Hello,

We make industrial door latches and want to stamp their lever in our own press shop. For that we need one progressive stamping die set this year; there will be no second. It should be a mid-priced production tool.

The lever is mild steel and about 240 mm long when flat. It has holes down to 4 mm, a head set down by 6 mm, six flanges turned down square, and a finger turned up square, about 30 mm high. The longest flange, an arm, hangs down about 80 mm. The bends have an inside radius of 1.5 mm and must be square within 1°. Our coil is 305 mm wide and 1.5 mm thick, but can be as thin as 1.39 mm.

We need at least 2,000 levers an hour, and at least 80,000 between sharpenings. Levers must land apart from the scrap. The press must stop if the strip is misfed or if a lever stays in the die.

The press is rated at 2,000 kN, with a stroke of 150 mm at 40 strokes a minute. It feeds from right to left, and the feeder's pass line can be set from 240 to 310 mm above the bed. There is room for 1,600 mm from left to right and 900 mm from front to back, and the shut height can be up to 420 mm. T-slots run from front to back, 608 mm apart, for M20 bolts in the bed and M24 in the ram. Stop pins on the bed locate the die. The press supplies 24 V dc at up to 0.5 A, and air at 6 bar through an 8 mm tube.

Our crane lifts 1,500 kg. We part the two halves for service, and it must be impossible to put them back together the wrong way round.

Regards

## Design

## What the lever and the press demand

At 40 strokes a minute, 2,000 levers an hour means one finished lever each stroke. That gives 2,400.

Three features of the lever govern the die. The arm hangs 80 mm below the sheet, the finger stands 30 mm above it, and mild steel springs back by 1.4° or more, which is outside the 1° allowed.

I take a shear strength of 320 N/mm². All cutting outlines × 1.5 mm × 320 N/mm² come to about 1,290 kN.

## Twelve stations on a 1.6 m bed

The lever lies across the coil, at a pitch of 108 mm. The first and last stations are then 11 × 108 = 1,188 mm apart. Carriers along both edges hold the levers until the last station.

Station 1 pierces three of the four pilot holes, and station 2 the fourth and the lever's other holes. Trimming runs from station 2 to 5. Station 6 joggles the head, 7 to 10 bend, 11 cuts a rib away, and 12 frees the lever and chops the carriers.

| Choice | Taken | Weighed against it |
|---|---|---|
| Lever's direction | Across the coil, pitch 108 | Along the coil: 12 × 240 = 2,880 mm, too long for the bed |
| Stripper | Four sprung plates, 10 mm travel | Fixed bridge: it must stand above the lifted finger, so it can't clamp the strip |
| Side thrust of the bending steels | Heels in the lower steels | Guide posts alone: an estimated 47 kN would push the punches off centre |
| Lever's exit | Air jet | Gravity alone: the freed lever rests on a level block, and nothing starts it |

## Lifting a strip with limbs above and below it

Twenty-five sprung lifters hold the strip 58 mm above the die face by grooves at its edges. In the closed die the arm hangs into a channel whose floor lies 89 mm below the die face.

The strippers meet the lifted strip with the ram 58 + 10 = 68 mm above the bottom. The finger adds about 30 mm, so the feeder may run only while the ram is over 100 mm up. On a 150 mm crank stroke that is about 141° of the turn, or 0.59 s for 108 mm of feed.

Pilots correct the last of the feed. The smallest has a nose that tapers by 2.4 mm a side, enough for an error of 2 mm.

## Cutting in three waves

Clearance is 0.1 mm a side, 6.7% of the strip. The trim punches' edges lie 64.5, 63.75 and 63 mm below the backing plate, so the cuts follow each other at half the strip's thickness. The largest wave has about 1,125 mm of outline: × 1.5 × 320 = 540 kN.

Thirty-eight die springs of 281 N/mm are pressed 17 mm in the shut die: 38 × 281 × 17 = 182 kN. If every cut fell at once, the press would see 1,290 + 182 = 1,472 kN. Coining adds an estimated 90 kN, after the cuts.

The widest clear span under the lower shoe is 266 mm. Spread over it, 645 kN of piercing and notching gives 645,000 × 266 / 8 = 21.4 kN m, or 76 N/mm² in the full 680 × 50 section. The slug openings raise this to an estimated 106 N/mm², under half of S235's yield of 215, with a sag of 0.13 mm.

Pins in the strippers keep them level where there is no strip. They stand out 1.3 mm, less than the thinnest coil, so the springs always bear on the strip.

## Getting the bends square

Each downward bend is wiped by a steel with a 45° shoulder, which coins the outside of the bend 0.2 mm deep at the bottom of the stroke. The anvil leans back 3° under its land, so the flange can pass square. A cam pushes the upright finger 2.4° past square.

The shoulders wedge the wipers away from their anvils. At tip, toe, ear and hook, the anvil's own steel reaches round behind the wiper with 0.03 mm of play, and the thrust closes inside it. The arm swings where its heel would stand, so the arm has none; nor has the eye.

## Clearing the lever and proving it has gone

A 3 mm jet strikes the lever's finger: 7.07 mm² × 0.6 N/mm² = 4.2 N. Chutes and slopes carry the scrap down.

One sensor sees the leading hook only after a full feed. A second must see the blown-out lever pass before the next feed starts. Both report to the press.

## Making one die

With one die to build there is no case for castings or special tooling. Nearly everything is cut from plate, bar and tube. Shaped openings are wire cut after hardening, in one holding, so heat treatment can't shift them.

This asks for prismatic punches with rounded corners. The trim punches hang by 2 mm heads left on their straight sides; the three wide ones also have screws through their faces. The hardened D2 steels have no threads.

| Pieces | Material | Process |
|---|---|---|
| Shoes, parallels | S235 | Milled and ground; shoes stress relieved |
| Die, punch and backing plates, strippers, rails | 42CrMo4, pre-hardened | Milled, ground; fitted openings wire cut or reamed |
| Die blocks, shaped punches, form steels, wipers | D2, 58 to 60 HRC | Hardened, ground, wire cut |
| Pressure pad | 42CrMo4, nitrided | Drilled, ground, wire cut |
| Guide posts and bushings | 100Cr6 | Turned, hardened, ground |
| Pilots, stripper guide pins | O1 | Turned, hardened, ground |
| Shedder pins, ejectors | O1 | Turned, hardened, blackened |
| Lifters | CuAl10 bronze | Turned |

Round punches, die buttons, ball cages, stripper bushes, springs, screws, dowels, sensors and air fitting are bought to standard sizes, so worn ones can be replaced from stock.

## Building it up

1. Press the bushings into the lower shoe. Fit the finger steel into its die plate from below, then fit the die plates.
2. Fit buttons, lifters and spools to blocks and rails, and dowel these down. Add form steels and pressure pad, then the lifter springs from below.
3. Add sensors, air fitting, stops, chutes, entry guide, parallels and locating keys.
4. Press the posts into the upper shoe and add the ball cages. Hang the punches in their plates and mount these units.
5. Fit springs and strippers, then the upper parallels. Lower the upper half onto the lower.

## Check against the brief

| Target | Verdict |
|---|---|
| 2,000 levers an hour | Met: 2,400 at 40 strokes a minute |
| 1,600 × 900 mm of bed | Met: 1,398 × 770 over entry shelf, key and clamping toes |
| Shut height up to 420 mm | Met: 376 |
| Pass line 240 to 310 mm | Met: 275 |
| T-slots 608 mm apart | Met, above and below: slots 2 × 304 = 608 mm apart, 26 wide for M24 and 22 for M20 |
| Stop pins on the bed | To be tested in the press: a locating key at each end of the die bears on them. I must first ask you for their places |
| Lever's holes, 6 mm step and bend radii | To be tested at try-out; the tools are cut to these sizes |
| 2,000 kN press | Met for force: 1,472 kN with all cuts at once, about 1,560 with coining added. Open: the cuts centre about 245 mm right of the die's middle, and I need the press's off-centre limit |
| Coil down to 1.39 mm | Met for clamping: level pins stand out 1.3. Bends to be tested: the thinnest coil is coined only about 0.1 deep |
| Crane, 1,500 kg | Not shown: 1,350 kg, estimated from the plate sizes, leaves 150 for error and slings. All pieces' masses have to be summed |
| Halves can't be reversed | Met: one post stands 3 mm off the pattern |
| 24 V, 0.5 A; air at 6 bar | Met: 0.3 A; fitting for an 8 mm tube |
| Bends square within 1° | To be tested; wiper shoulders and cam can be ground back |
| 80,000 levers between sharpenings | To be tested; I expect 100,000 or more |
| Stop on a misfeed or a stuck lever | To be tested with the press |
| Levers apart from scrap | Missed: they land close together, and need a baffle between them |
| Mid-priced | Not costed; steel, machining and bought parts have to be priced |

Five weak spots remain:

- Arm and eye leave an estimated 11 kN of side thrust between them. It may shift the punches by 0.04 mm of their 0.1 mm clearance. Heel blocks between the shoes, not in the model yet, must take it.
- As its last punch leaves the strip, the trim stripper gives 11 × 281 × 13 = 40 kN, only 8% of its 500 kN cutting load. The pierce stripper gives 55 of 645 kN. Stripping can take 10% or more, so both need more springs.
- The lower shoe's sag tilts the die blocks, which may use up clearance. The tilt has to be worked out before release; if it's too much, that span needs another parallel.
- Levers and scrap land close together. A baffle on the bed must part them. The model doesn't have it, as its place and size have to be worked out at try-out, from where both land.
- The checks for a stuck lever and for a misfeed have to be muted while a new coil is threaded, as no lever has reached station 12 yet. So I release the die for production only with the press's control set to allow nothing but single strokes meanwhile, so that each feed can be checked by eye, and to switch both back on by itself at the stroke count that brings the first lever there.

design.py (build123d, millimetres) builds the pieces and their assembly, and ends with product, the parts list, where each made piece names the folder of its shop programs. Its other words: bodies: what moves as one, the first standing still; joins: how the copies of a body hold; joints: a tree, each at 0 in the pose drawn; after: joints that move first; holds_by: the pair that keeps a setting, or hand, or load; lifts_off: kept on by its weight, or free to be pulled out; loose: taken away before the rest moves; stops: copies that meet at the end of a range; followers: pushed along until they touch; springs: their two ends; cables: drawn only; order: each copy with the way it comes from, and how far; show: about six seconds of the product at work; stands: false if it is held, hung or bolted down; mounted: what a wall, door or bench holds; comes_out: pulls right out; along: threaded on before the wire is fixed; part_of: the larger machine; yearly: how many are made in a year; spec: the ratings, loads, sizes and flows of such a product; turn: leaves its place by turning; tools: tool points with their payload; harnesses: wires and cables with their ends, holds and runs, cut to length. Part 1 of 5:

FILE: design.py
"""Twelve-station progressive die for a formed steel latch lever, on a four-post ball-bearing die set.

The strip runs from +x to -x. Every plate is dimensioned from the die's two centre lines, and every
tool from the datum of its station. Heights of the upper half are those of the shut die.
"""
import functools
import math

from build123d import *


# ---------------------------------------------------------------- die set
SHOE_L, SHOE_W, SHOE_T, CORNER = 1270, 680, 50, 6
POST_D, POST_SEAT, POST_OUT = 38, 48, 186  # ISO 9182 die post 38
POST_X, POST_Y = 588, 290
POST_OFFSET = 3  # one post stands off, so that the halves can't be put together reversed
POSTS = [(-POST_X, -POST_Y), (POST_X, -POST_Y), (-POST_X, POST_Y), (POST_X + POST_OFFSET, POST_Y)]
BALL_D, CAGE_L, CAGE_WALL, BALL_ROWS, BALLS_A_ROW = 5, 82, 4, 7, 10
BALL_PRELOAD = 0.013  # on the diameter
RETAINER_D, RETAINER_T, RETAINER_CHAMFER, RETAINER_TAP = 46, 5, 1.5, 15
UNDERCUT_W, UNDERCUT, UNDERCUT_R = 2, 0.4, 0.5  # width, depth and radius of the groove that a grinding wheel runs out in
CENTRE_D, CENTRE_ANGLE = 5, 60  # centre holes of pieces that are ground between centres
BUSHING_D, BUSHING_H, BUSHING_SEAT = 62, 125, 35  # ball bushing of the ISO 9448 kind, for post 38
BUSHING_BORE = POST_D + 2 * BALL_D
CAGE_WAY = BUSHING_BORE + 2  # through the shoe, under each bushing
PRESS_FIT, SEAT_FIT, RUNNING_FIT = 0.02, 0.045, 0.04
DOWEL_OVER = 0.01  # m6; a dowel's hole is reamed under size in the plate that keeps it, and over size in the other
PULL_THREADS = {8: (5, 8), 10: (6, 10)}  # ISO 8735: thread and its depth, by which a dowel is drawn before its steel is lifted
STOP_D, STOP_CHAMFER, SOLDER_SLOT = 40, 1, (12, 1.27)
STOPS = [(x, y) for y in (-285, 285) for x in (-356, 356)]
SHOE_TAPS = {4: 8, 5: 12, 8: 24, 10: 24, 12: 24}  # depth of each size of thread in the lower shoe
FOOT_TAPS = {6: 18, 8: 18, 10: 18, 12: 24}  # and in what is screwed to it
BACKING_TAP, UPPER_PARALLEL_TAP = 20, 18  # in the upper shoe
LOWER_HOIST_X, UPPER_HOIST_X, HOIST_DEPTH = 354, 253, 32  # M20 for swivel hoist rings
NAME_PLATE, NAME_PLATE_R, NAME_PLATE_AT = (76, 54, 1.9), 3, (37, -296)
NAME_PLATE_SCREWS = [(x, y) for x in (-32, 32) for y in (-21, 21)]

PARALLEL_H, PARALLEL_W, CLAMP_PARALLEL_W = 100, 40, 50
END_PARALLELS = [side * (SHOE_L - PARALLEL_W) / 2 for side in (-1, 1)]
MIDDLE_PARALLELS = [-62, 135]
CLAMP_X, CLAMP_SLOT, CLAMP_SLOT_DEPTH = 304, 26, 45  # slots for M24 T-bolts in the ram
TOE_L, TOE_H, TOE_R = 45, 30, 10
TOE_SLOT, TOE_SLOT_DEPTH = 22, 33  # for M20 T-bolts in the bolster
PARALLEL_DOWEL_DEPTH, DOWEL_IN = 24, 20  # a dowel stands so far into the lower of its two plates, or into the upper shoe
END_SCREW_Y, MIDDLE_SCREW_Y = (-215, -130, 130, 215), (-302, 302)
CLAMP_SCREW_Y, CLAMP_DOWEL_Y = (-323, -250, 250, 323), (-298, 298)
SHEDS, SHED_DROP = [(-132, -28), (68, 114)], 20  # slopes in the parallel under station 4 that shed its slugs
KEY = (28, 50, 38)
KEY_SCREW_Y = (-13, 13)
UPPER_PARALLEL_H, UPPER_PARALLEL_W = 22, 38
UPPER_PARALLELS = [-616, -362, -143, 32, 435, 616]
LEFT_CLAMP_BAR, RIGHT_CLAMP_BAR = (-30, 28), (-52, 28)  # their sides, from the slot
UPPER_PARALLEL_SCREW_Y = (-245, 0, 245)

# ---------------------------------------------------------------- strip layout
STRIP_W, STRIP_T, PITCH, FIRST_STATION = 305, 1.5, 108, 545
STRIP_STATIONS = 11  # the try-out strip has run up to the last station but one
CLEARANCE = 0.1  # a side, 6.7% of the strip
BEND_R, NEUTRAL = 1.5, 0.4
EDGE_R = 1.5  # corners of a cutting outline that give no radius of their own


def station(n):
    return FIRST_STATION - (n - 1) * PITCH


def at(n, points):
    """Points of station n, from the die's centre lines."""
    return [(station(n) + x, *rest) for x, *rest in points]


REAR_PILOT, CENTRE_PILOT, SCRAP_PILOT, FRONT_PILOT = (-6, 138), (38, 42), (43, -98), (68, -139)
PIERCES = {  # diameter: places
    12: at(1, [CENTRE_PILOT, SCRAP_PILOT]) + at(2, [(74, -113)]),
    10: at(1, [REAR_PILOT]),
    8: at(2, [FRONT_PILOT, (112, -99)]),
    5: at(2, [(19, -11), (29, -41), (87, -80)]),
    4: at(2, [(116, -118)]),
}
BUTTON_D = {12: 20, 10: 16, 8: 16, 5: 10, 4: 10}  # ISO 8977 die buttons; their heads keep the stripping punch from lifting them
OBLONG_AT, OBLONG_W, OBLONG_L, OBLONG_SHANK, OBLONG_POINT = at(2, [(67, 100)])[0], 6, 12, 13, 32
KEY_FLAT, KEY_POCKET, KEY_POCKET_R = 7, 9, 3.5  # a flat on the oblong punch's head keeps it from turning
PILOT_ROWS = [  # diameter, place, stations, the two shedders beside it
    (10, REAR_PILOT, range(2, 11), [(12, 6), (4, -14)]),
    (12, CENTRE_PILOT, range(2, 12), [(-10, 9), (10, -9)]),
    (12, SCRAP_PILOT, (2, 3), [(-13, -5), (13, 5)]),
    (8, FRONT_PILOT, (3, 4, 5, 6, 7, 8, 10), [(-7.5, -10), (7.5, -10)]),
]
PILOTS = {d: [at(n, [p])[0] for size, p, ns, _ in PILOT_ROWS if size == d for n in ns] for d in (8, 10, 12)}
PILOT_SHEDDERS = [(station(n) + x + dx, y + dy) for _, (x, y), ns, pair in PILOT_ROWS for n in ns for dx, dy in pair]
PART_SHEDDERS = at(12, [(83, 51), (76, -76)])  # both beyond the parting block's edge: they push the finished part off the oily stripper and tip it
SHEDDERS = PILOT_SHEDDERS + PART_SHEDDERS

TRIMS = {  # station, outline (x, y, radius), anticlockwise
    "arch": (2, [(0, 6), (2, -2), (32, 13, 8), (48, 7, 14), (58, -8), (64, -5), (57, 9, 30), (38, 26, 22)]),
    "window": (3, [(10, 141, 8), (10, 110, 30), (28, 68, 14), (57, 56, 20), (79, 16), (85, 19), (72, 50, 30), (65, 82, 5),
                   (36, 82), (36, 91), (25, 91), (21, 120, 4), (50, 123), (50, 141)]),
    "vee": (3, [(2, 4), (7.5, -45), (19, -47), (19, -35, 4), (39, -23), (36, -18), (16, -29, 3), (7, 4)]),
    "slit": (3, [(12.5, -57), (16, -84), (21, -84), (21, -57)]),  # it leaves the star a bite of 2 on each side
    "scallop": (3, [(37, -142), (55, -142), (58, -126, 10), (78, -126, 10), (81, -142), (128, -142), (146, -126), (143, -122), (124, -137, 4),
                    (116, -137, 6), (101, -113, 3), (82, -122, 6), (56, -117, 12), (37, -131, 6)]),
    "star": (4, [(8, -38), (19, -124), (36, -112, 5), (46, -119, 4), (44, -128), (60, -122), (78, -123), (75, -113), (68, -110), (69, -103),
                 (98, -96), (98, -91), (78, -90, 10), (56, -61, 3), (28, -77, 3), (23, -71, 4), (23, -61, 3), (55, -43), (52, -37), (25, -52, 5),
                 (16, -38)]),
    "ear": (4, [(19, 99), (27, 78), (38, 78), (38, 94, 3), (56, 98), (55, 104)]),
    "back": (5, [(44, 141), (44, 124.5), (54, 124.5, 3), (57, 119, 3), (86, 119, 9), (100, 24, 5), (123, 26, 9), (103, 108, 40), (86, 141, 12)]),
    "arm": (5, [(54, -1), (72, -32, 40), (87, -71), (94, -70), (90, -23, 3), (76, -25, 5), (59, 2)]),
    "rib": (11, [(72, 20), (76.5, -29), (88.5, -27), (84, 22)]),
    "link": (12, [(99, 31), (107, 2), (118, 5), (112, 34)]),
    "web": (12, [(119, -159), (131, -159), (131, -121), (126, -121), (119, -134)]),
    "carrier": (12, [(61, 135), (73, 135), (73, 162), (61, 162)]),
}
# Each trim punch hangs in the punch plate by heads on its straight sides. Wide punches are screwed to the backing plate from their faces.
FACE_SCREWS = dict(window=[(22, 130.5), (57, 70)], star=[(29, -100), (59, -99), (56, -78)], back=[(76, 130), (109, 37)],  # M6
                   joggle=[(38, 104), (82, 88)], setting=[(90, 25), (105, -95)])
HEADS = dict(  # the corner at which the side begins, and from where to where along it
    arch=[(5, 3, 8), (7, 18, 38)], vee=[(0, 6, 44)], slit=[(0, 4, 23), (2, 4, 23)], scallop=[(0, 4, 14), (4, 6, 40)], ear=[(0, 4, 18), (5, 5, 31)],
    arm=[(3, 6, 40)], rib=[(0, 10, 40), (2, 10, 40)], link=[(0, 5, 25), (2, 5, 25)], web=[(1, 5, 33), (4, 4, 21)], carrier=[(1, 4, 23)],
    window=[(1, 10, 36), (13, 4, 28)], star=[(0, 8, 78)], back=[(6, 14, 72), (8, 11, 38)])
HEAD_OUT, HEAD_R, HEAD_SEAT_W, HEAD_INSET = 2, 0.8, 8, 4  # a head's reach and corners, its seat's width, and a wiper's head from its ends
LONG_TRIMS, MIDDLE_TRIMS = ("window", "star", "back"), ("vee", "scallop")  # the punches cut in three waves, to spread the load
EJECTOR_PLACES = dict(  # a sprung pin sheds each slug that is large, or that the die grips only in part
    slug=dict(window=[(42, 72)], star=[(40, -83)], back=[(103, 68)]),
    small=dict(ear=[(32, 94)], rib=[(80, -1)], link=[(109, 18)], web=[(125, -147), (125, -134.5)]))
HEEL_Y, HEEL_L, HEEL_LEAD, HEEL_FIT = 155, 4, 1, 0.03  # the carrier punch cuts on one side, so a heel enters the die first and backs it
BENDS = {  # station, middle of the bend line, way the flange points, degrees down, thickness and width of the steel
    "tip": (7, (24.5, 1.5), 117, 90, 10, 35),
    "eye": (8, (37.5, -34.5), 210, 90, 16, 22),
    "finger": (8, (49.5, -55.3), 210, -90, 20, 20),
    "toe": (8, (94, -107.5), 180, 90, 25, 27),
    "ear": (9, (52, 86), 180, 90, 14, 22),
    "arm": (9, (71, -68), 90, 90, 20, 28),
    "hook": (10, (38, 111), 180, 90, 16, 28),
}
WIPES = [(name, b[0]) for name, b in BENDS.items() if b[3] > 0]
HEAD_BENDS = ("ear", "hook")  # these lie on the joggled head
WIPE_DEPTH, WIPE_GAP, WIPE_NOSE = 7, 0.05, 2
# A wiped flange would spring back 1.4 degrees and more. At the bottom of the stroke a shoulder at 45 degrees in each wiper coins the
# outside of the bend, which sets it and closes it; the anvil stands back under its radius, so that the flange can pass square
COIN_REACH, COIN_DEPTH = 2, 0.2
# The shoulder wedges its wiper away from the anvil. So the anvil's own steel reaches round behind the wiper as a heel, and keeps the
# thrust off the guide posts. The long arm swings where its heel would stand; its thrust and the eye's partly cancel
HEELED = ("tip", "toe", "ear", "hook")
BACK_RELIEF, ANVIL_LAND = 3, 0.5  # degrees, and the upright land above them
CAM_T, CAM_W, CAM_L, CAM_LEAD, CAM_R = 12, 14, 39, (4, 6), 2  # a cam in the punch plate pushes the tip of the upright finger past square
CAM_PUSH = 1.1  # 2.4 degrees, by which the finger springs back
FINGER_L = 31  # the flat finger, from its bend line
JOGGLE_STATION, JOGGLE_Y, JOGGLE_DROP, JOGGLE_ANGLE, JOGGLE_R = 6, 55, 6, 30, 3
FORMS = {  # as TRIMS, but the joggle's outline runs clockwise
    "joggle": (6, [(64, 44), (64, 60, 4), (32, 72, 8), (15, 111, 8), (15, 125), (88, 125, 4), (99, 106, 8), (112, 44)]),
    "setting": (7, [(68, 84), (88, -112), (126, -112), (102, 84)]),
}
LEADING_END = [(-5, -160), (113, -160), (113, -136), (90, -130), (60, -120), (20, -100), (13, -40), (3, 3), (38, 18), (55, 5), (78, -32),
               (84, -28), (80, 20), (60, 62), (30, 73), (15, 110), (15, 130), (48, 135), (48, 160), (-5, 160)]  # the skeleton is cut away here
SETTING_RELIEF = (-77, -27, 2)  # from y, to y, depth

# ---------------------------------------------------------------- heights
SUB_T, DIE_T, STRIPPER_T, PUNCH_PLATE_T, BACKING_T = 32, 35, 25, 25, 25
PUNCH_L, PUNCH_ENTRY, STAGGER = 63, 1, 1.5
PILOT_LEAD, PILOT_NOSE, PILOT_UNDER = 11, 6, 0.025
HEAD_T, HEAD_STEP, HEAD_ROOM = 5, 3, 0.5  # ISO 8020 heads
FACE_SCREW_SEAT = 46  # under the backing plate, which leaves room to regrind the punch
LIFT, STRIPPER_TRAVEL, PAD_TRAVEL = 58, 10, 8
SHOE_TOP = PARALLEL_H + SHOE_T
SUB_TOP = SHOE_TOP + SUB_T
DIE_FACE = SUB_TOP + DIE_T
FEED_LEVEL = DIE_FACE + LIFT
STRIPPER_Z = DIE_FACE + STRIP_T - STRIPPER_TRAVEL  # hanging on its bolts
BACKING_Z = DIE_FACE - PUNCH_ENTRY + PUNCH_L
PUNCH_PLATE_Z = BACKING_Z - PUNCH_PLATE_T
UPPER_Z = BACKING_Z + BACKING_T
SHUT_HEIGHT = UPPER_Z + SHOE_T + UPPER_PARALLEL_H

# ---------------------------------------------------------------- lower tooling
PLATE_Y, BLOCK_Y, RAIL_Y, PLATE_END = 228, 195, 127, 607
CUT_SEAM, FORM_SEAM, SEAM_GAP, SEAM_R, PLATE_R = 133, -229, 2, 12, 3
ENTRY_SPAN = (CUT_SEAM + SEAM_GAP / 2, PLATE_END)
MIDDLE_SPAN = (FORM_SEAM + SEAM_GAP / 2, CUT_SEAM - SEAM_GAP / 2)
EXIT_SPAN = (-PLATE_END, FORM_SEAM - SEAM_GAP / 2)
DIE_LAND, DIE_RELIEF, SUB_RELIEF, SHOE_RELIEF, ROUND_RELIEF = 5, 1.1, 2, 3.5, 1  # slug passages widen a side, plate by plate


def rectangle(x0, x1, y0, y1):
    return [(x0, y0), (x1, y0), (x1, y1), (x0, y1)]


def rows(xs, y):
    return [(x, side * y) for x in xs for side in (-1, 1)]


def first_seam(y):
    return [(484, -y), (484, -118, SEAM_R), (425, -70, SEAM_R), (425, 90, SEAM_R), (453, 118, SEAM_R), (453, y)]


def second_seam(y, shift=0):
    return [(331 + shift, -y), (331 + shift, -88, SEAM_R), (303 + shift, -55, SEAM_R), (303 + shift, y)]


def blunted(outline):
    """A long die block has round corners, which open its seams at the front and the back."""
    return [(*corner, PLATE_R)[:3] for corner in outline]


def beside_bend(name, out, along=0):
    """The point that lies so far beyond a bend line, and so far along it."""
    _, (x, y), way, *_ = BENDS[name]
    c, s = math.cos(math.radians(way)), math.sin(math.radians(way))
    return (x + out * c - along * s, y + out * s + along * c)


ANVILS = dict(tip=(-20, 20), eye=(-14, 38), toe=(-19.5, 16.5), ear=(-40, 15), arm=(-17, 17), hook=(-15, 18))  # their ends, along the bend
ANVIL_RELIEFS = dict(tip=(-18, 18), eye=(-16, 12), toe=(-16, 19), ear=(-42, 11), arm=(-19, 19), hook=(-17, 14))  # and those of their back reliefs


def anvil(name):
    """The two ends of the edge that a flange is bent over."""
    return [beside_bend(name, BEND_R, along) for along in ANVILS[name]]


def heel(name):
    """The two ends of the face that backs a wiper, across from those of its anvil."""
    return [beside_bend(name, BEND_R + STRIP_T + WIPE_GAP + BENDS[name][4] + HEEL_FIT, along) for along in ANVILS[name]]


def wiper_slot(name, mouth):
    """Along the anvil from its open end (0 or 1), and back along the heel."""
    return [anvil(name)[mouth], (*anvil(name)[1 - mouth], PLATE_R), (*heel(name)[1 - mouth], PLATE_R), heel(name)[mouth]]


def side_angle(outline, k):
    (x0, y0, *_), (x1, y1, *_) = outline[k], outline[(k + 1) % len(outline)]
    return math.degrees(math.atan2(y1 - y0, x1 - x0))


def beside_side(outline, k, along, out=0):
    """The point that lies so far along the side from corner k of an anticlockwise outline, and so far outside it."""
    (x, y, *_), way = outline[k], math.radians(side_angle(outline, k))
    return (x + along * math.cos(way) + out * math.sin(way), y + along * math.sin(way) - out * math.cos(way))


def with_heads(outline, heads):
    corners = []
    for k, corner in enumerate(outline):
        spans = [rectangle(0, HEAD_OUT, start, end) for side, start, end in heads if side == k]
        corners += [corner, *[(*beside_side(outline, k, along, out), HEAD_R) for span in spans for out, along in span]]
    return corners


def head_seats(outline, heads):
    """The two centres of the slot that each head lies in."""
    return [[beside_side(outline, k, along) for along in span] for k, *span in heads]


def steel_heads(name):
    """A wiping steel has one head, at its back."""
    return [(1, HEAD_INSET, BENDS[name][5] - HEAD_INSET)]


def steel_place(name, n):
    """Where the steel that wipes a bend stands at station n."""
    return at(n, [beside_bend(name, BEND_R + STRIP_T + WIPE_GAP + BENDS[name][4] / 2)])[0]


def shoulder_reach(name):
    """How far a steel stands out over its wiping face; the finger steel is plain."""
    return COIN_REACH * (BENDS[name][3] > 0)


def steel_outline(name, n):
    near, (thick, wide) = BEND_R + STRIP_T + WIPE_GAP, BENDS[name][4:6]
    return at(n, [beside_bend(name, u, w) for u, w in rectangle(near - shoulder_reach(name), near + thick, -wide / 2, wide / 2)])


def by_finger(points):
    """Points that are given from the middle of the finger's bend line, from the die's centre lines."""
    return at(BENDS["finger"][0], [(*beside_bend("finger", out, along), *rest) for out, along, *rest in points])


(HEEL_X, _), _, (CHOP_X, HEEL_END), _ = TRIMS["carrier"][1]
CHOP_EDGE = station(12) + CHOP_X + CLEARANCE
HEEL_SLOT = at(12, [(HEEL_X - HEEL_FIT, HEEL_Y), (HEEL_X - HEEL_FIT, HEEL_END + CLEARANCE, EDGE_R), (CHOP_X + CLEARANCE, HEEL_END + CLEARANCE, EDGE_R)])
# Air from a fitting in the shoe's rear edge runs along a gallery and rises through the die plate into the parting block. From there a jet
# strikes the finger of the cut-off part, and blows the part clear of the die and beyond the scrap
AIR_AT, GALLERY_D, AIR_RISER_D = (-512, -32), 8, 6
AIR_SEAL, AIR_SEAL_SEAT = (8, 2), (12, 1.5)  # O-rings in the top of shoe and die plate: bore and cord; diameter and depth of their seats
GALLERY_L = SHOE_W / 2 - AIR_AT[1] + GALLERY_D
JET_D, JET_Z, JET_WAY, JET_L = 3, 24, 195, 36  # its height in the block, its bearing, and its length from the riser
JET_FACE = (-7, 8)  # the face round its mouth stands square to it, from so far on one side to so far on the other


def by_jet(out, across=0):
    c, s = math.cos(math.radians(JET_WAY)), math.sin(math.radians(JET_WAY))
    return (AIR_AT[0] + out * c - across * s, AIR_AT[1] + out * s + across * c)


JET_NOSE = [(*by_jet(JET_L, JET_FACE[0]), EDGE_R), by_jet(JET_L, JET_FACE[1]), (-502, by_jet(JET_L, JET_FACE[1])[1]), (-502, -30, 6)]
BLOCKS = {  # outline, M10 screws, 10 mm dowels
    "pierce": (blunted([(PLATE_END, BLOCK_Y), (PLATE_END, -BLOCK_Y), *first_seam(BLOCK_Y)]),
               [(555, 180), (462, 85), (588, 95), (588, -25), (500, -50), (500, -180)], [(588, 125), (588, -130)]),
    "notch": (blunted([*first_seam(BLOCK_Y), *second_seam(BLOCK_Y)[::-1]]),
              [(321, 178), (387, 178), (325, 45), (402, -35), (408, -178), (400, 105)], [(322, -30), (470, -181)]),
    "trim": (blunted([(ENTRY_SPAN[0], BLOCK_Y), (ENTRY_SPAN[0], -BLOCK_Y), *second_seam(BLOCK_Y)]),
             [(151, 178), (245, 178), (262, 0), (158, -95), (165, -178), (262, -178)], [(212, 178), (235, -178)]),
    "middle front": (rectangle(*MIDDLE_SPAN, -BLOCK_Y, -RAIL_Y), [(-210, -175), (-10, -175), (112, -175)], [(-115, -175), (82, -175)]),
    "middle rear": (rectangle(*MIDDLE_SPAN, RAIL_Y, BLOCK_Y), [(-208, 175), (-25, 175), (114, 175)], [(-178, 175), (45, 175)]),
    "exit front": (rectangle(-418, -290, -BLOCK_Y, -RAIL_Y), [(-404, -180), (-351, -178)], [(-407, -139), (-302, -183)]),
    "exit rear": (rectangle(-490, EXIT_SPAN[1], RAIL_Y, BLOCK_Y), [(-418, 176), (-322, 176)], [(-478, 183), (-243, 182)]),
    # The parting block stands back where the finger comes down past it, and the web block where the toe of the tipping part swings.
    "parting": ([(-552, -30), *JET_NOSE, (-474, -30, 6), (-474, -50), (-420, -50), (-420, JOGGLE_Y), (-552, JOGGLE_Y)],
                [(-490, -8), (-436, 39)], [(-520, -17), (-470, 42)]),
    "web": ([(-590, -BLOCK_Y), (-446, -BLOCK_Y), (-446, -98), (-536, -98), (-536, -124, 6), (-590, -124)],
            [(-492, -180), (-463, -135)], [(-486, -112), (-460, -180)]),
    "carrier": ([(CHOP_EDGE, 130), (-508, 130), (-508, 200), (-550, 200), (-550, 180, 6), (-594, 180), (-594, HEEL_Y), *HEEL_SLOT],
                [(-523, 143)], [(-553, 142), (-520, 190)]),
}
WEB_SLOPE_X, WEB_LIP = -533, 2  # the chopped front carrier slides off from here; the die plate's slope runs on in line, and takes it past the shoe
FORM_WINDOWS = {
    "spine": [[*[(*end, EDGE_R) for end in anvil("tip")], *heel("tip")[::-1]]],  # the tip's heel is tied to its anvil at both ends
    "hook": [rectangle(46, 53, 77, 100)],  # the bent ear hangs in it
}
FORM_BLOCKS = {  # stations, outline, M8 screws, 8 mm dowels, bends that it is the anvil of
    "joggle": ([6], [(14, 24), (55, 24, 6), (55, -45), (104, -45), (104, 126), (14, 126)], [(78, -25), (28, 88)], [(78, 15), (90, 114)], []),
    "head": ([7, 8], [(14, 31), (50, 31, PLATE_R), (54, 24), (104, 24), (104, 126), (14, 126)], [(62, 38), (28, 88)], [(93, 35), (90, 114)], []),
    "spine": ([7], [(59, 12, PLATE_R), (49, 30, PLATE_R), (22, 30), (-12, 13), (62, -124), (126, -124), (120, 12)],
              [(50, -20), (84, -106)], [(100, -5), (110, -70)], ["tip"]),
    "ear": ([9], [(14, 24), (88, 24), (88, 126), *wiper_slot("ear", 0), (14, 126)],
            [(70, 39), (72, 110)], [(76, 84), (62, 76)], ["ear"]),
    "hook": ([10], [(22, 24), (88, 24), (88, 126), *wiper_slot("hook", 0), (-2, 126), (-2, 80), (22, 56)],
             [(70, 39), (72, 110)], [(76, 84), (62, 76)], ["hook"]),
    "arm": ([9], [*anvil("arm"), (54, -124), (88, -124)], [(71, -97)], [(71, -80), (71, -114)], ["arm"]),
}
REST, REST_SCREW_Y, REST_SEAT = (32, 54), (-15, 15), 19  # the screws' heads bear so far above the die plate
RESTS = dict(spine=(at(10, [(86, -7)]), DIE_T), head=(at(11, [(72, 98)]), DIE_T - JOGGLE_DROP))  # place and height
PAD_STATION, PAD_BENDS = BENDS["finger"][0], ("eye", "toe")
PAD = [anvil("eye")[0], (*anvil("eye")[1], PLATE_R), (42, -76), (42, -124), *wiper_slot("toe", 1)[::-1],
       (121, -124), (121, -70), (110, -60), (110, -18), (98, 4), (46, 4)]
PAD_BOLTS, PAD_SPRINGS, PAD_POCKET = [(54, -16), (107, -104)], [(88, -17), (82, -56)], 20
PAD_GUIDES, PAD_GUIDE_D = [(58, -42), (104, -78)], 12  # pins that take the side thrust of the wipers
PAD_SPRING_HOLE, PAD_BOLT_HOLE, PAD_TAP = 25, 12.5, 19
PAD_DRIVER = at(PAD_STATION, [(83, -34)])  # a balancer, in a window of the strip: it drives the pad only while no arm lies on it
PAD_BOLT_WAY = 20  # through the shoe
ARM_CHANNEL_Y, ARM_CHANNEL_DEPTH, ARM_CHANNEL_R = (-92, -42), 22, 8  # the bent arm hangs into it
ARM_RAMP_X, ARM_RAMP_LIP = -560, 2  # from here its floor falls to the shoe's end, so that the cut-off part can tip as it is blown out
ARM_ROOT_Y, ARM_REACH_PLATE, ARM_REACH_SHOE = -69, 14, -20  # y from and to which the arm needs room as it swings down
ARM_TIP_X, ARM_ROOT_X, ARM_END_X = -2, 48, 80  # and x, from the datum of its station
CHUTE_Y, CHUTE_W, CHUTE_TOP_X, CHUTE_END_X, CHUTE_LIP = (-27, 62), 26, -553, -631, 8
CHUTE_SCREW_X, CHUTE_SCREW_IN = {50: -575, 30: -605}, 20  # length: place; and how far they reach into the shoe
CHUTE_LAND, GAP = 3, 2  # GAP: round what passes a plate without touching it
CHUTE_H = DIE_FACE - JOGGLE_DROP - GAP - SHOE_TOP  # it stays under the joggled head
EXIT_SLOPE, NOTCH_R = 30, 5  # the die plates end in a slope, so that no ledge catches part or scrap
EXIT_RUNS = {"exit front": 15, "exit rear": 28}  # the rear one lies under the ear and the hook of the tipped part
GUIDE_BLOCK, GUIDE_BLOCK_X, GUIDE_LEAD = (26, 26, 23), -535, 3
TONGUE_W, TONGUE_H, TONGUE_SEAT = 16, 6, 6.5  # under the carrier guide, and the depth of its seat in the die block
STAND_X, STAND_Y, STAND_H, STAND_WALL, STAND_BEVEL = (-626, -554), (182, 246), 143, 6, 14
STAND_SCREWS = [(-586, 194), (-566, 211)]
CABLE_WAY_W, CABLE_WAY_DEPTH, CABLE_WAY_R = 30, 24, 20  # a channel down the stand's back keeps the cables from the stripper
STAND_ROOM_Z, STAND_ROOM_R, M12_HOLE = 72, 10, 12.5
STAND_SLOT = (114, 42, M12_HOLE)  # slot for a sensor M12: middle, length, width
SENSOR_X = station(12) + beside_bend("hook", BEND_R + STRIP_T / 2)[0]  # the leading part's hook stands in the beam only after a full pitch
SENSOR_Z = FEED_LEVEL - JOGGLE_DROP - WIPE_DEPTH
SENSOR_GAP, SENSOR_L, SENSOR_NOSE, NUT_T = 2, 55, 5, 4  # the gap is that to the strip's edge
PART_OUT_X, PART_OUT_Z = -612, 194  # the blown-out part passes this beam 205 to 285 from the sensor, where no scrap does
PART_OUT_D, PART_OUT_L, PART_OUT_NOSE, PART_OUT_NUT = 18, 50, 2, 24  # sensor M18, in a thread of the stand; its lock nut across flats
SLEEVE_D, SLEEVE_L = 7, 5  # strain relief of its lead
PART_OUT_Y = STAND_Y[0] - NUT_T - PART_OUT_NOSE  # its face; its lead comes out in the cable channel
SOCKET_AT, SOCKET_H, SOCKET_ENDS = (-386, 247), 20, (20, -20)  # where the press's cable plugs in
BRACKET_W, BRACKET_FOOT, BRACKET_H, BRACKET_T, BRACKET_R = 30, 26, 34, 2.66, 3
BRACKET_SCREWS = [(17, -9), (17, 9)]
CLIP_AT = (-536, 238)
FRONT_ROW, REAR_ROW, HANDLING_DEPTH = -212, 212, 15
EXIT_SCREW_X, EXIT_DOWEL_X, EXIT_HANDLING_X = (-480, -380, -280), (-450, -250), (-519, -318)
DIE_PLATES = {  # outline, M10 screws, 10 mm dowels, x of the M10 handling holes; no counterbore lies where the cut-off part comes down
    "entry": (rectangle(*ENTRY_SPAN, -PLATE_Y, PLATE_Y), rows((160, 290, 430, 570), REAR_ROW), [(185, FRONT_ROW), (595, REAR_ROW)], (241, 534)),
    "middle": (rectangle(*MIDDLE_SPAN, -PLATE_Y, PLATE_Y), rows((-190, -110, 15, 90), REAR_ROW), [(115, FRONT_ROW), (-212, REAR_ROW)], (-134, 45)),
    "exit front": (rectangle(*EXIT_SPAN, -PLATE_Y, ARM_ROOT_Y), [*[(x, FRONT_ROW) for x in EXIT_SCREW_X], (-430, -108), (-300, -108)],
                   [(x, FRONT_ROW) for x in EXIT_DOWEL_X], EXIT_HANDLING_X),
    "exit rear": (rectangle(*EXIT_SPAN, ARM_CHANNEL_Y[1], PLATE_Y), [*[(x, REAR_ROW) for x in EXIT_SCREW_X], (-558, 105), (-390, -20)],
                  [(x, REAR_ROW) for x in EXIT_DOWEL_X], EXIT_HANDLING_X),
}
EXIT_JACK_X = (-428, -302)
JACK_HOLES = ([(x, FRONT_ROW) for x in (*EXIT_JACK_X, -168, 68, 203)]  # M10, to jack a die plate off its dowels
              + [(x, REAR_ROW) for x in (*EXIT_JACK_X, -168, 68, 548)])

LIFTER_D, LIFTER_HEAD_D, LIFTER_HEAD_T, LIFTER_BORE, LIFTER_BORE_L, LIFTER_TAP = 16, 19.5, 5, 12.5, 68, 16
LIFTER_FLATS, LIFTER_FLATS_L = 13, 10  # a spanner holds the lifter by them while its spool's screw is turned
LIFTER_Y = (STRIP_W + LIFTER_D) / 2 + 0.5
LIFTERS = ([(x, -LIFTER_Y) for x in (-384, -319, -171, -63, 46, 208, 311, 367, 449, 521, 556, 587)]
           + [(x, LIFTER_Y) for x in (-458, -377, -266, -144, -63, 80, 180, 281, 349, 424, 483, 524, 585)])
SPARE_POCKET = (20, LIFTER_Y)
SPOOL_D, SPOOL_FLANGE, SPOOL_GROOVE, SPOOL_RECESS, SPOOL_LEAD = 24, 3, 2.5, 1, 1
SPOOL_H = 2 * SPOOL_FLANGE + SPOOL_GROOVE
SPOOL_BORE, SPOOL_SEAT, SPOOL_POCKET = 8.5, LIFTER_D + 0.2, SPOOL_D + 2
LIFTER_OVERTRAVEL = 1.5  # left under a spool in the shut die
SPOOL_POCKET_DEPTH = SPOOL_FLANGE + LIFTER_OVERTRAVEL
SPOOL_Z = FEED_LEVEL - SPOOL_FLANGE
LIFTER_Z = SUB_TOP - LIFTER_HEAD_T
LIFTER_L = SPOOL_Z + SPOOL_RECESS - LIFTER_Z
PLUG_D, PLUG_PITCH, PLUG_L, STEM_D, STEM_L = 22, 1.5, 12, 9, 66
PLUG_SLOT = (3.2, 3)  # for a screwdriver: width and depth
VENT_D, VENT_AT = 2.5, (0, 7.5)  # air and strip oil leave a lifter's pocket through its plug
DRAIN_W, DRAIN_DEPTH = 24, 3  # and through a groove, where a parallel lies under the plug
DRAINS = [rectangle(-CLAMP_PARALLEL_W, CLAMP_PARALLEL_W, y - DRAIN_W / 2, y + DRAIN_W / 2) for y in (-LIFTER_Y, LIFTER_Y)]
PLUG_Z, PLUG_TAP = PARALLEL_H + 1, PLUG_L + 4
LIFTER_SPRING_Z = PLUG_Z + PLUG_L
LIFTER_SPRING_L = LIFTER_Z + LIFTER_BORE_L - LIFTER_SPRING_Z

SHELF_X, SHELF_T, SHELF_TOP = (609, 735), 12, DIE_FACE - 2
SIDE_GUIDE_X, SIDE_GUIDE_T, SIDE_GUIDE_H = 618, 20, 68
SIDE_GUIDE_MOUTH = (12, 4)  # length and depth of its lead-in
SIDE_GUIDE_Y = (STRIP_W + SIDE_GUIDE_T) / 2 + 0.5
SIDE_GUIDE_SCREW_X, SIDE_GUIDE_SET = (648, 705), (-3, 1)  # the guides can be set so far in and out
SIDE_GUIDE_SINK = 6.5  # the screws' heads lie in the shelf's underside
RISER_W, RISER_SCREW_Y = 240, (-95, 0, 95)
RISER_T, RISER_H = SHOE_L / 2 - SHELF_X[0], SHELF_TOP - SHELF_T - SHOE_TOP
RISER_X = SHELF_X[0] + RISER_T / 2

# ---------------------------------------------------------------- cable clip
CLIP_D = 9  # diameter of the cable, pipe or hose that it holds
CLIP_W = 12  # width of the steel band
CLIP_T = 0.8  # thickness of the band
CLIP_LINER = 1.5  # thickness of the rubber under the band
CLIP_BEND = 1.5  # inner radius of the upper leg's bend
CLIP_HOLE = 5.3  # screw hole
CLIP_HX = 13  # from the bundle's axis to the screw
CLIP_END = 19  # from the bundle's axis to the legs' end
CLIP_RUN = 5  # straight rubber on the lower leg
CLIP_ARC = 283  # how far the rubber goes round the loop
CLIP_WIDE = 14.4  # width over the rubber

# ---------------------------------------------------------------- push-in air fitting
AIR_D, AIR_PITCH, AIR_LT = 13.16, 1.337, 7  # G1/4, and the length of its thread
AIR_HEX, AIR_HEX_H, AIR_BODY, AIR_H = 16, 5.5, 13.8, 18.5  # width and height of the hexagon, and of the body
AIR_TUBE, AIR_INSERT, AIR_COLLAR, AIR_ORIFICE = 8, 18.5, 2.5, 6  # the tube and how far it goes in; height of the release collar; narrowest bore
PORT_TAP, PORT_CORE, PORT_DEPTH = 13, 11.8, 17  # its port in the shoe, ISO 1179

# ---------------------------------------------------------------- upper tooling
UPPER_END, NOTCH_X, NOTCH_Y = -588, -550, 168
PUNCH_PLATE_Y, ROW_Y, SPRING_Y = 194, 207, 170
PLATE_FIT, STRIPPER_FIT = 0.01, 0.03  # a side, round shaped punches
GUIDE_PIN_D, GUIDE_BUSH_D, GUIDE_PIN_L, GUIDE_PIN_SEAT = 20, 26, 95, 24
SPRING_HOLE, SPRING_L = 40, 95  # ISO 10243, 102 long: pressed 7 as fitted, and 17% of its length in the shut die
SPRING_Z = STRIPPER_Z + STRIPPER_T
SPRING_POCKET = SPRING_Z + SPRING_L - UPPER_Z  # in the upper shoe
BOLT_D, BOLT_L, BOLT_HOLE, BOLT_WAY = 16, 60, 16.5, 25  # ISO 7379
KEY_HOLES, KEY_HOLE_D = rows([0], ROW_Y), 11  # a hex key reaches the stripper bolts through the upper parallels
BOLT_SEAT = STRIPPER_Z + STRIPPER_T + BOLT_L - BACKING_Z
SPOOL_TOP = SPOOL_H - SPOOL_FLANGE - STRIP_T  # above the strip
SPOOL_SCREW_ROOM = SPOOL_TOP + 9
SHEDDER_D, SHEDDER_PLAY, SHEDDER_HEAD_T = 6, 0.2, 2  # hole of a shedder pin; its play and head, and those of an ejector
SHEDDER_TRAVEL, EJECTOR_TRAVEL = 5, 4
SHEDDER_OUT = STRIPPER_Z - (BACKING_Z - PUNCH_L - PILOT_LEAD)  # it pushes the strip off the pilot's straight land
SHEDDER_GUIDE, SHEDDER_SEAT, SHEDDER_HEAD_D, SHEDDER_PIP_D = 5, 9, 8.5, 4.5
# A screw plug DIN 908 M10x1 closes each seat; it is screwed home until its collar bears on the stripper's ground back
SHEDDER_PLUG_D, SHEDDER_PLUG_L, SHEDDER_COLLAR, SHEDDER_TAP = 10, 8, (14, 3), 11
SHEDDER_SPRING_L = STRIPPER_T - SHEDDER_PLUG_L - SHEDDER_GUIDE - SHEDDER_HEAD_T
EJECTOR_SIZES = dict(slug=(6, 11, 10, 6.5), small=(4, 6.5, 6, 4))  # hole, seat, head and pip
EJECTOR_SPRING_L = 18  # it bears on the backing plate
EJECTOR_DEPTH = EJECTOR_SPRING_L + SHEDDER_HEAD_T
STRIPPER_RELIEFS = [rectangle(-478, -440, -72, -36), rectangle(-370, -332, -70, 10), rectangle(-332, -300, -126, -76),
                    rectangle(-505, -450, -182, -162), rectangle(-512, -484, 140, 168), rectangle(-540, -512, -112, -68),
                    rectangle(-216, -190, -126, -84), rectangle(94, 122, -58, -28), rectangle(188, 220, -120, -94),
                    [(-196, -22), (-170, -7), (-184, 18), (-210, 3)], [(-157, -87), (-145, -93), (-120, -50), (-132, -44)],
                    [(-66, -84), (-36, -68), (-51, -40), (-81, -56)], [(-222, 90), (-212, 86), (-196, 115), (-206, 119)]]
RELIEF_DEPTH, RELIEF_R, WELL_DEPTH = 3, 4, 10
WELLS = {15: [at(n, [p])[0] for n in (10, 11) for p in ((67, -56), (85, -52))], SPOOL_POCKET: at(9, [(71, -112)])}  # round reliefs; diameter: places
HEAD_PAD = [(62, 61), (84, 61), (84, 121), (39, 121), (39, 103), (55, 103), (55, 76), (62, 72)]
HEAD_PAD_STATIONS, HEAD_PAD_SEAT, HEAD_PAD_R, HEAD_PAD_SCREWS = (8, 9, 10), 8, 3, [(70, 84), (70, 109)]
FINGER_ROOM, FINGER_SWING = 5, rectangle(38, 54.5, -70, -28)  # in the strippers: round the flat finger, and where the upright one swings
FINGER_ANVIL_L, FINGER_ANVIL_T, FINGER_ANVIL_SCREW = 17, 12, (-8.5, 0)  # behind the bend line
HEAD_PAD_SHIFT = 1  # its ramp stays clear of the joggle


def segment(name, y):
    """Outline of a stripper or punch plate that reaches to +-y."""
    if name == "pierce":
        return [(PLATE_END, y), (PLATE_END, -y), *second_seam(y, SEAM_GAP / 4)]
    if name == "trim":
        return [(ENTRY_SPAN[0], y), (ENTRY_SPAN[0], -y), *second_seam(y, -SEAM_GAP / 4)]
    if name == "form":
        return rectangle(*MIDDLE_SPAN, -y, y)
    return [(UPPER_END, -y), (EXIT_SPAN[1], -y), (EXIT_SPAN[1], y), (NOTCH_X, y), (NOTCH_X, NOTCH_Y, 2 * NOTCH_R), (UPPER_END, NOTCH_Y)]


SEGMENTS = ("pierce", "trim", "form", "cutoff")
GUIDE_PINS = dict(pierce=rows((360, 562), ROW_Y), trim=rows((215,), ROW_Y), form=rows((-188, 90), ROW_Y), cutoff=rows((-482, -272), ROW_Y))
STRIPPER_BOLTS = dict(  # those in the middle keep the springs from bowing a stripper until it binds
    pierce=rows((435, 500), ROW_Y) + [(375, -62), (520, 25)], trim=rows((155, 245), ROW_Y) + [(188, 22)],
    form=rows((-118, 0), ROW_Y), cutoff=rows((-445, -362), ROW_Y))
STRIPPER_SPRINGS = dict(  # 4.8 kN each when shut; as the last punch leaves the strip, every stripper still gives 8% of its cutting force
    pierce=[(371, -SPRING_Y), (385, SPRING_Y), *rows((435, 485, 545), SPRING_Y),
            (545, 80), (545, -25), (455, 92), (405, -40), (432, -80), (402, 115), (372, 5)],
    trim=[(207, -SPRING_Y), (196, SPRING_Y), (252, -SPRING_Y), (244, SPRING_Y),
          (266, -8), (160, -88), (204, -104), (218, -4), (182, 58), (159, 97), (268, 132)],
    form=rows((-170, -8, 45), SPRING_Y),
    cutoff=rows((-400, -300), SPRING_Y) + [(-520, -70), (-520, 95)])
# The punch plates lie behind the strippers
PUNCH_PLATE_SCREWS = dict(pierce=[(346, -144), (348, SPRING_Y), *rows((588,), SPRING_Y), (588, -10), (322, 40), (405, -100), (440, -30)],
                          trim=rows((150, 287), SPRING_Y) + [(152, -10)],
                          form=rows((-210, -50, 114), SPRING_Y), cutoff=rows((-440, -250), SPRING_Y) + [(-568, -168), (-568, 100)])
UPPER_DOWELS = dict(pierce=[(588, -55), (322, 75)], trim=[(150, -48), (285, 65)], form=[(-210, -105), (112, -40)], cutoff=[(-568, -70), (-250, -10)])
BALANCER_D, BALANCER_L, BALANCER_Y = 10, 12, 186  # pins, ground to one length, that keep a stripper level where there is no strip
BALANCER_OUT, KNOCK_OUT_D = STRIP_T - 0.2, 4  # less than the thinnest coil (1.39), so that the springs always bear on the strip
BALANCER_NOSE = (8, 2)  # diameter and length of the end that stands out
BALANCER_SEAT = BALANCER_L - BALANCER_OUT
BALANCERS = dict(  # those in the middle pass through windows of the strip
    pierce=rows((345, 590), BALANCER_Y) + at(3, [(41, 15)]),
    trim=rows((185, 288), BALANCER_Y) + at(4, [(48, 71)]) + at(5, [(48, 71), (65, -96)]),
    form=rows((-150, 62), BALANCER_Y),
    cutoff=rows((-378,), BALANCER_Y) + [(-520, -BALANCER_Y), (-450, BALANCER_Y)])
STRIPPER_HANDLING = dict(pierce=(397, 532), trim=(182, 276), form=(-155, 55), cutoff=(-513, -311))
BACKINGS = {  # outline, the segments that it carries, M10 screws, handling holes
    "cutting": (rectangle(*ENTRY_SPAN, -PLATE_Y, PLATE_Y), ("pierce", "trim"), rows((185, 315, 464, 592), ROW_Y), (276, 532)),
    "form": (segment("form", PLATE_Y), ("form",), rows((-214, -55, 117), ROW_Y), STRIPPER_HANDLING["form"]),
    "cutoff": (segment("cutoff", PLATE_Y), ("cutoff",), rows((-535, -395, -245), ROW_Y), STRIPPER_HANDLING["cutoff"]),
}
BACKING_TIES = [(222, -62), (238, 62), (400, -75), (406, 75), (500, -45)]  # M10 from above; they take the pull of stripping beside the punches

RAISE, SWING, SWING_AXIS = 200, 66, (0, 330, 320)
STRIP_LEAN, STRIP_SHIFT, STRIP_FOOT = 36, -197, (-932, 13.3)
STRIP_OUT = -1250

# ---------------------------------------------------------------- screws: pitch, clearance hole, head, key (ISO 4762), counterbore (DIN 974)
METRIC = {4: (0.7, 4.5, 7, 3, 8), 5: (0.8, 5.5, 8.5, 4, 10), 6: (1, 6.6, 10, 5, 11), 8: (1.25, 9, 13, 6, 15),
          10: (1.5, 11, 16, 8, 18), 12: (1.75, 13.5, 18, 10, 20), 20: (2.5, 22, 30, 17, 33)}
FINE_PITCH = 1  # of the shedders' plugs and the part-out sensor
SINK = 2  # heads lie so far under the face
SEAT_R, DRILL_POINT = 0.75, 140  # hardened steels have no sharp corner at the foot of a hole
COUNTERSINK = 2.24  # x the thread, ISO 10642
END_SCREW_GRIP = 40
FORM_SCREW_DEPTH = 8 + SINK + JOGGLE_DROP
BASE = (Align.CENTER, Align.CENTER, Align.MIN)


def flat(lists):
    return [item for items in lists for item in items]


def inside(point, outline):
    x, y = point[:2]
    sides = zip(outline, outline[1:] + outline[:1])
    return sum((a[1] > y) != (b[1] > y) and x < a[0] + (y - a[1]) * (b[0] - a[0]) / (b[1] - a[1]) for a, b in sides) % 2 == 1


def within(points, outline):
    return [p for p in points if inside(p, outline)]


def outlines_within(outlines, outline):
    return [o for o in outlines if all(inside(p, outline) for p in o)]


SLUGS = [at(n, o) for name, (n, o) in TRIMS.items() if name != "carrier"]  # the chopped carrier falls off the end
HEADED = {d: PIERCES[d] + PILOTS.get(d, []) for d in PIERCES}  # round punches and pilots
ROUND_PASSAGES = {d + 2 * ROUND_RELIEF: HEADED[d] + [OBLONG_AT] * (d == OBLONG_L) for d in PIERCES}
PUNCHES = TRIMS | FORMS

SHAPED_PUNCHES = [at(n, o) for n, o in PUNCHES.values()] + [steel_outline(*wipe) for wipe in WIPES]
PUNCH_SCREWS = flat(at(PUNCHES[name][0], places) for name, places in FACE_SCREWS.items())
CAM_FACE = BEND_R + STRIP_T - CAM_PUSH  # beyond the finger's bend line
CAM_OUTLINE, CAM_HEADS = rectangle(CAM_FACE, CAM_FACE + CAM_T, -CAM_W / 2, CAM_W / 2), [(1, HEAD_INSET, CAM_W - HEAD_INSET)]
HUNG_STEELS = [*SHAPED_PUNCHES, by_finger(CAM_OUTLINE)]  # all that have a window in a punch plate
PUNCH_SEATS = (flat(head_seats(at(*TRIMS[name]), heads) for name, heads in HEADS.items())
               + flat(head_seats(steel_outline(name, n), steel_heads(name)) for name, n in WIPES) + head_seats(by_finger(CAM_OUTLINE), CAM_HEADS))
EJECTORS = {kind: flat(at(TRIMS[name][0], places) for name, places in punches.items()) for kind, punches in EJECTOR_PLACES.items()}
BLOCK_SCREWS, BLOCK_DOWELS = (flat(block[k] for block in BLOCKS.values()) for k in (1, 2))
FORM_SCREWS, FORM_DOWELS = (flat(at(n, block[k]) for block in FORM_BLOCKS.values() for n in block[0]) for k in (2, 3))
REST_SCREWS = [(x, y + along) for places, _ in RESTS.values() for x, y in places for along in REST_SCREW_Y]
DIE_PLATE_SCREWS, DIE_PLATE_DOWELS = (flat(plate[k] for plate in DIE_PLATES.values()) for k in (1, 2))
PARALLEL_SCREWS = [(x, y) for x in MIDDLE_PARALLELS for y in MIDDLE_SCREW_Y] + [(x, y) for x in (-CLAMP_X, CLAMP_X) for y in CLAMP_SCREW_Y]
PARALLEL_DOWELS = [(x, y) for x in (-CLAMP_X, CLAMP_X) for y in CLAMP_DOWEL_Y]
END_SCREWS = [(x, y) for x in END_PARALLELS for y in END_SCREW_Y]
UPPER_PARALLEL_SCREWS = [(x, y) for x in (*UPPER_PARALLELS, -CLAMP_X, CLAMP_X) for y in UPPER_PARALLEL_SCREW_Y]
BACKING_SCREWS = flat(plate[2] for plate in BACKINGS.values())
CHUTE_SCREWS = {length: [(x, y) for y in CHUTE_Y] for length, x in CHUTE_SCREW_X.items()}
RISER_SCREWS = [(RISER_X, y) for y in RISER_SCREW_Y]
FINGER_AT, FINGER_OUTLINE = steel_place("finger", PAD_STATION), steel_outline("finger", PAD_STATION)
FINGER_SEATS = head_seats(FINGER_OUTLINE, steel_heads("finger"))
NAME_PLATE_TAPS = [(NAME_PLATE_AT[0] + x, NAME_PLATE_AT[1] + y) for x, y in NAME_PLATE_SCREWS]
SOCKET_SCREWS = [(SOCKET_AT[0] + x, SOCKET_AT[1] + y) for x, y in BRACKET_SCREWS]
CLIP_SCREW = (CLIP_AT[0], CLIP_AT[1] + CLIP_HX)
GUIDE_BLOCK_AT = (GUIDE_BLOCK_X, (STRIP_W + GUIDE_BLOCK[1]) / 2 + 0.5)


# ---------------------------------------------------------------- features, used inside BuildPart
@functools.cache
def rounded(corners, radius, grow):
    with BuildSketch(mode=Mode.PRIVATE) as sketch:
        turning = sum(a[0] * b[1] - a[1] * b[0] for a, b in zip(corners, corners[1:] + corners[:1]))
        Polygon(*[c[:2] for c in corners[::1 if turning > 0 else -1]], align=None)
        radii = [(*c, radius)[2] for c in corners]
        for r in sorted(set(radii) - {0}):
            fillet([sketch.vertices().sort_by_distance((*c[:2], 0))[0] for c, own in zip(corners, radii) if own == r], r)
        if grow:
            offset(amount=grow)
    return sketch.sketch


def profile(corners, radius=0, grow=0):
    """The face inside corners (x, y) or (x, y, radius), widened by grow a side."""
    return rounded(tuple(corners), radius, grow)


def windows(outlines, grow, z0, z1, radius=EDGE_R):
    if outlines:
        extrude([Pos(0, 0, z0) * profile(o, radius, grow).face() for o in outlines], z1 - z0, dir=(0, 0, 1), mode=Mode.SUBTRACT)


def bores(places, d, z0, z1):
    if places:
        with Locations(*[(x, y, min(z0, z1)) for x, y in places]):
            Cylinder(d / 2, abs(z1 - z0), align=BASE, mode=Mode.SUBTRACT)


def taps(places, m, z0, z1):
    """Blind threads from the face z0 to z1; the core drill goes three pitches further."""
    pitch = METRIC[m][0]
    bores(places, m, z0, z1)
    bores(places, m - pitch, z1, z1 + math.copysign(3 * pitch, z1 - z0))


def counterbores(places, m, head_face, far_face, depth=None):
    bores(places, METRIC[m][1], head_face, far_face)
    bores(places, METRIC[m][4], head_face, head_face + math.copysign(depth or m + SINK, far_face - head_face))


def sunk(places, section):
    """Holes of a section in (radius, z)."""
    if places:
        hole = revolve(Plane.XZ * profile(section), Axis.Z, mode=Mode.PRIVATE)
        with Locations(*places):
            add(hole, mode=Mode.SUBTRACT)


def seats(places, d, face, floor):
    sunk(places, [(0, face), (d / 2, face), (d / 2, floor, SEAT_R), (0, floor)])


def pointed_taps(places, m, z0, z1):
    """As taps, with the drill's point."""
    pitch, way = METRIC[m][0], math.copysign(1, z1 - z0)
    r, end = (m - pitch) / 2, z1 + way * 3 * pitch
    sunk(places, [(0, z0), (m / 2, z0), (m / 2, z1), (r, z1), (r, end), (0, end + way * r / math.tan(math.radians(DRILL_POINT / 2)))])


def slots(centres, width, z0, z1):
    """Slots from z0 to z1: the centres of its two ends for each."""
    with BuildSketch(Plane.XY.offset(z0), mode=Mode.PRIVATE) as sketch:
        for ends in centres:
            SlotCenterPoint((Vector(ends[0]) + Vector(ends[1])) / 2, ends[1], width)
    extrude(sketch.sketch, z1 - z0, dir=(0, 0, 1), mode=Mode.SUBTRACT)


def side_taps(mouths, m, depth):
    """Blind threads in upright faces: (mouth, way in) for each."""
    pitch = METRIC[m][0]
    with Locations(*[Plane(mouth, z_dir=way).location for mouth, way in mouths]):
        Cylinder(m / 2, depth, align=BASE, mode=Mode.SUBTRACT)
        Cylinder((m - pitch) / 2, depth + 3 * pitch, align=BASE, mode=Mode.SUBTRACT)


def handling_holes(xs, y, z, m=10, depth=HANDLING_DEPTH):
    side_taps([((x, side * y, z), (0, -side, 0)) for x in xs for side in (-1, 1)], m, depth)


def break_corners(part, size=CORNER):
    chamfer(part.edges().filter_by(Axis.Z), size)


def clamp_slots(xs, y, width, depth, height):
    with BuildSketch(mode=Mode.PRIVATE) as sketch:
        with Locations(*rows(xs, y)):
            SlotOverall(2 * depth, width, rotation=90)
    extrude(sketch.sketch, height, mode=Mode.SUBTRACT)


def joggle_waste(level, upper, shift=0):
    """What the joggle takes, in y and z, from a lower steel whose face is at level, or from an upper one."""
    first, second = (JOGGLE_R + STRIP_T, JOGGLE_R) if upper else (JOGGLE_R, JOGGLE_R + STRIP_T)
    y0 = JOGGLE_Y + shift + first * math.tan(math.radians(JOGGLE_ANGLE / 2))
    y1 = y0 + JOGGLE_DROP / math.tan(math.radians(JOGGLE_ANGLE))
    far = level + (-DIE_T if upper else DIE_T)
    return [(-PLATE_Y, level), (y0, level, first), (y1, level - JOGGLE_DROP, second), (PLATE_Y, level - JOGGLE_DROP), (PLATE_Y, far), (-PLATE_Y, far)]


def cut_along_x(section):
    extrude(Plane.YZ * profile(section), 2 * PITCH, both=True, mode=Mode.SUBTRACT)


def cut_along_y(section):
    extrude(Plane.XZ * profile(section), PITCH, both=True, mode=Mode.SUBTRACT)


def anvil_top(name):
    return DIE_T - JOGGLE_DROP * (name in HEAD_BENDS)


def back_relief(name):
    """The leaning plane at the foot of an anvil's land, and the window that is cut square through it."""
    place = Pos(*beside_bend(name, BEND_R), anvil_top(name) - BEND_R - ANVIL_LAND) * Rot(0, 0, BENDS[name][2]) * Rot(0, BACK_RELIEF, 0)
    return Plane(place), rectangle(0, 2 * BEND_R, *ANVIL_RELIEFS[name])


def shape_anvils(part, names):
    """An anvil's radius runs on round its slot, and is the lead-in of the heel."""
    for name in names:
        plane, window = back_relief(name)
        fillet(part.edges().sort_by_distance((*beside_bend(name, BEND_R), anvil_top(name)))[0], BEND_R)
        extrude(plane * profile(window, UNDERCUT_R), DIE_T, both=True, mode=Mode.SUBTRACT)


def turned(section):
    """Revolves (radius, z) corners about z."""
    revolve(Plane.XZ * profile(section), Axis.Z)
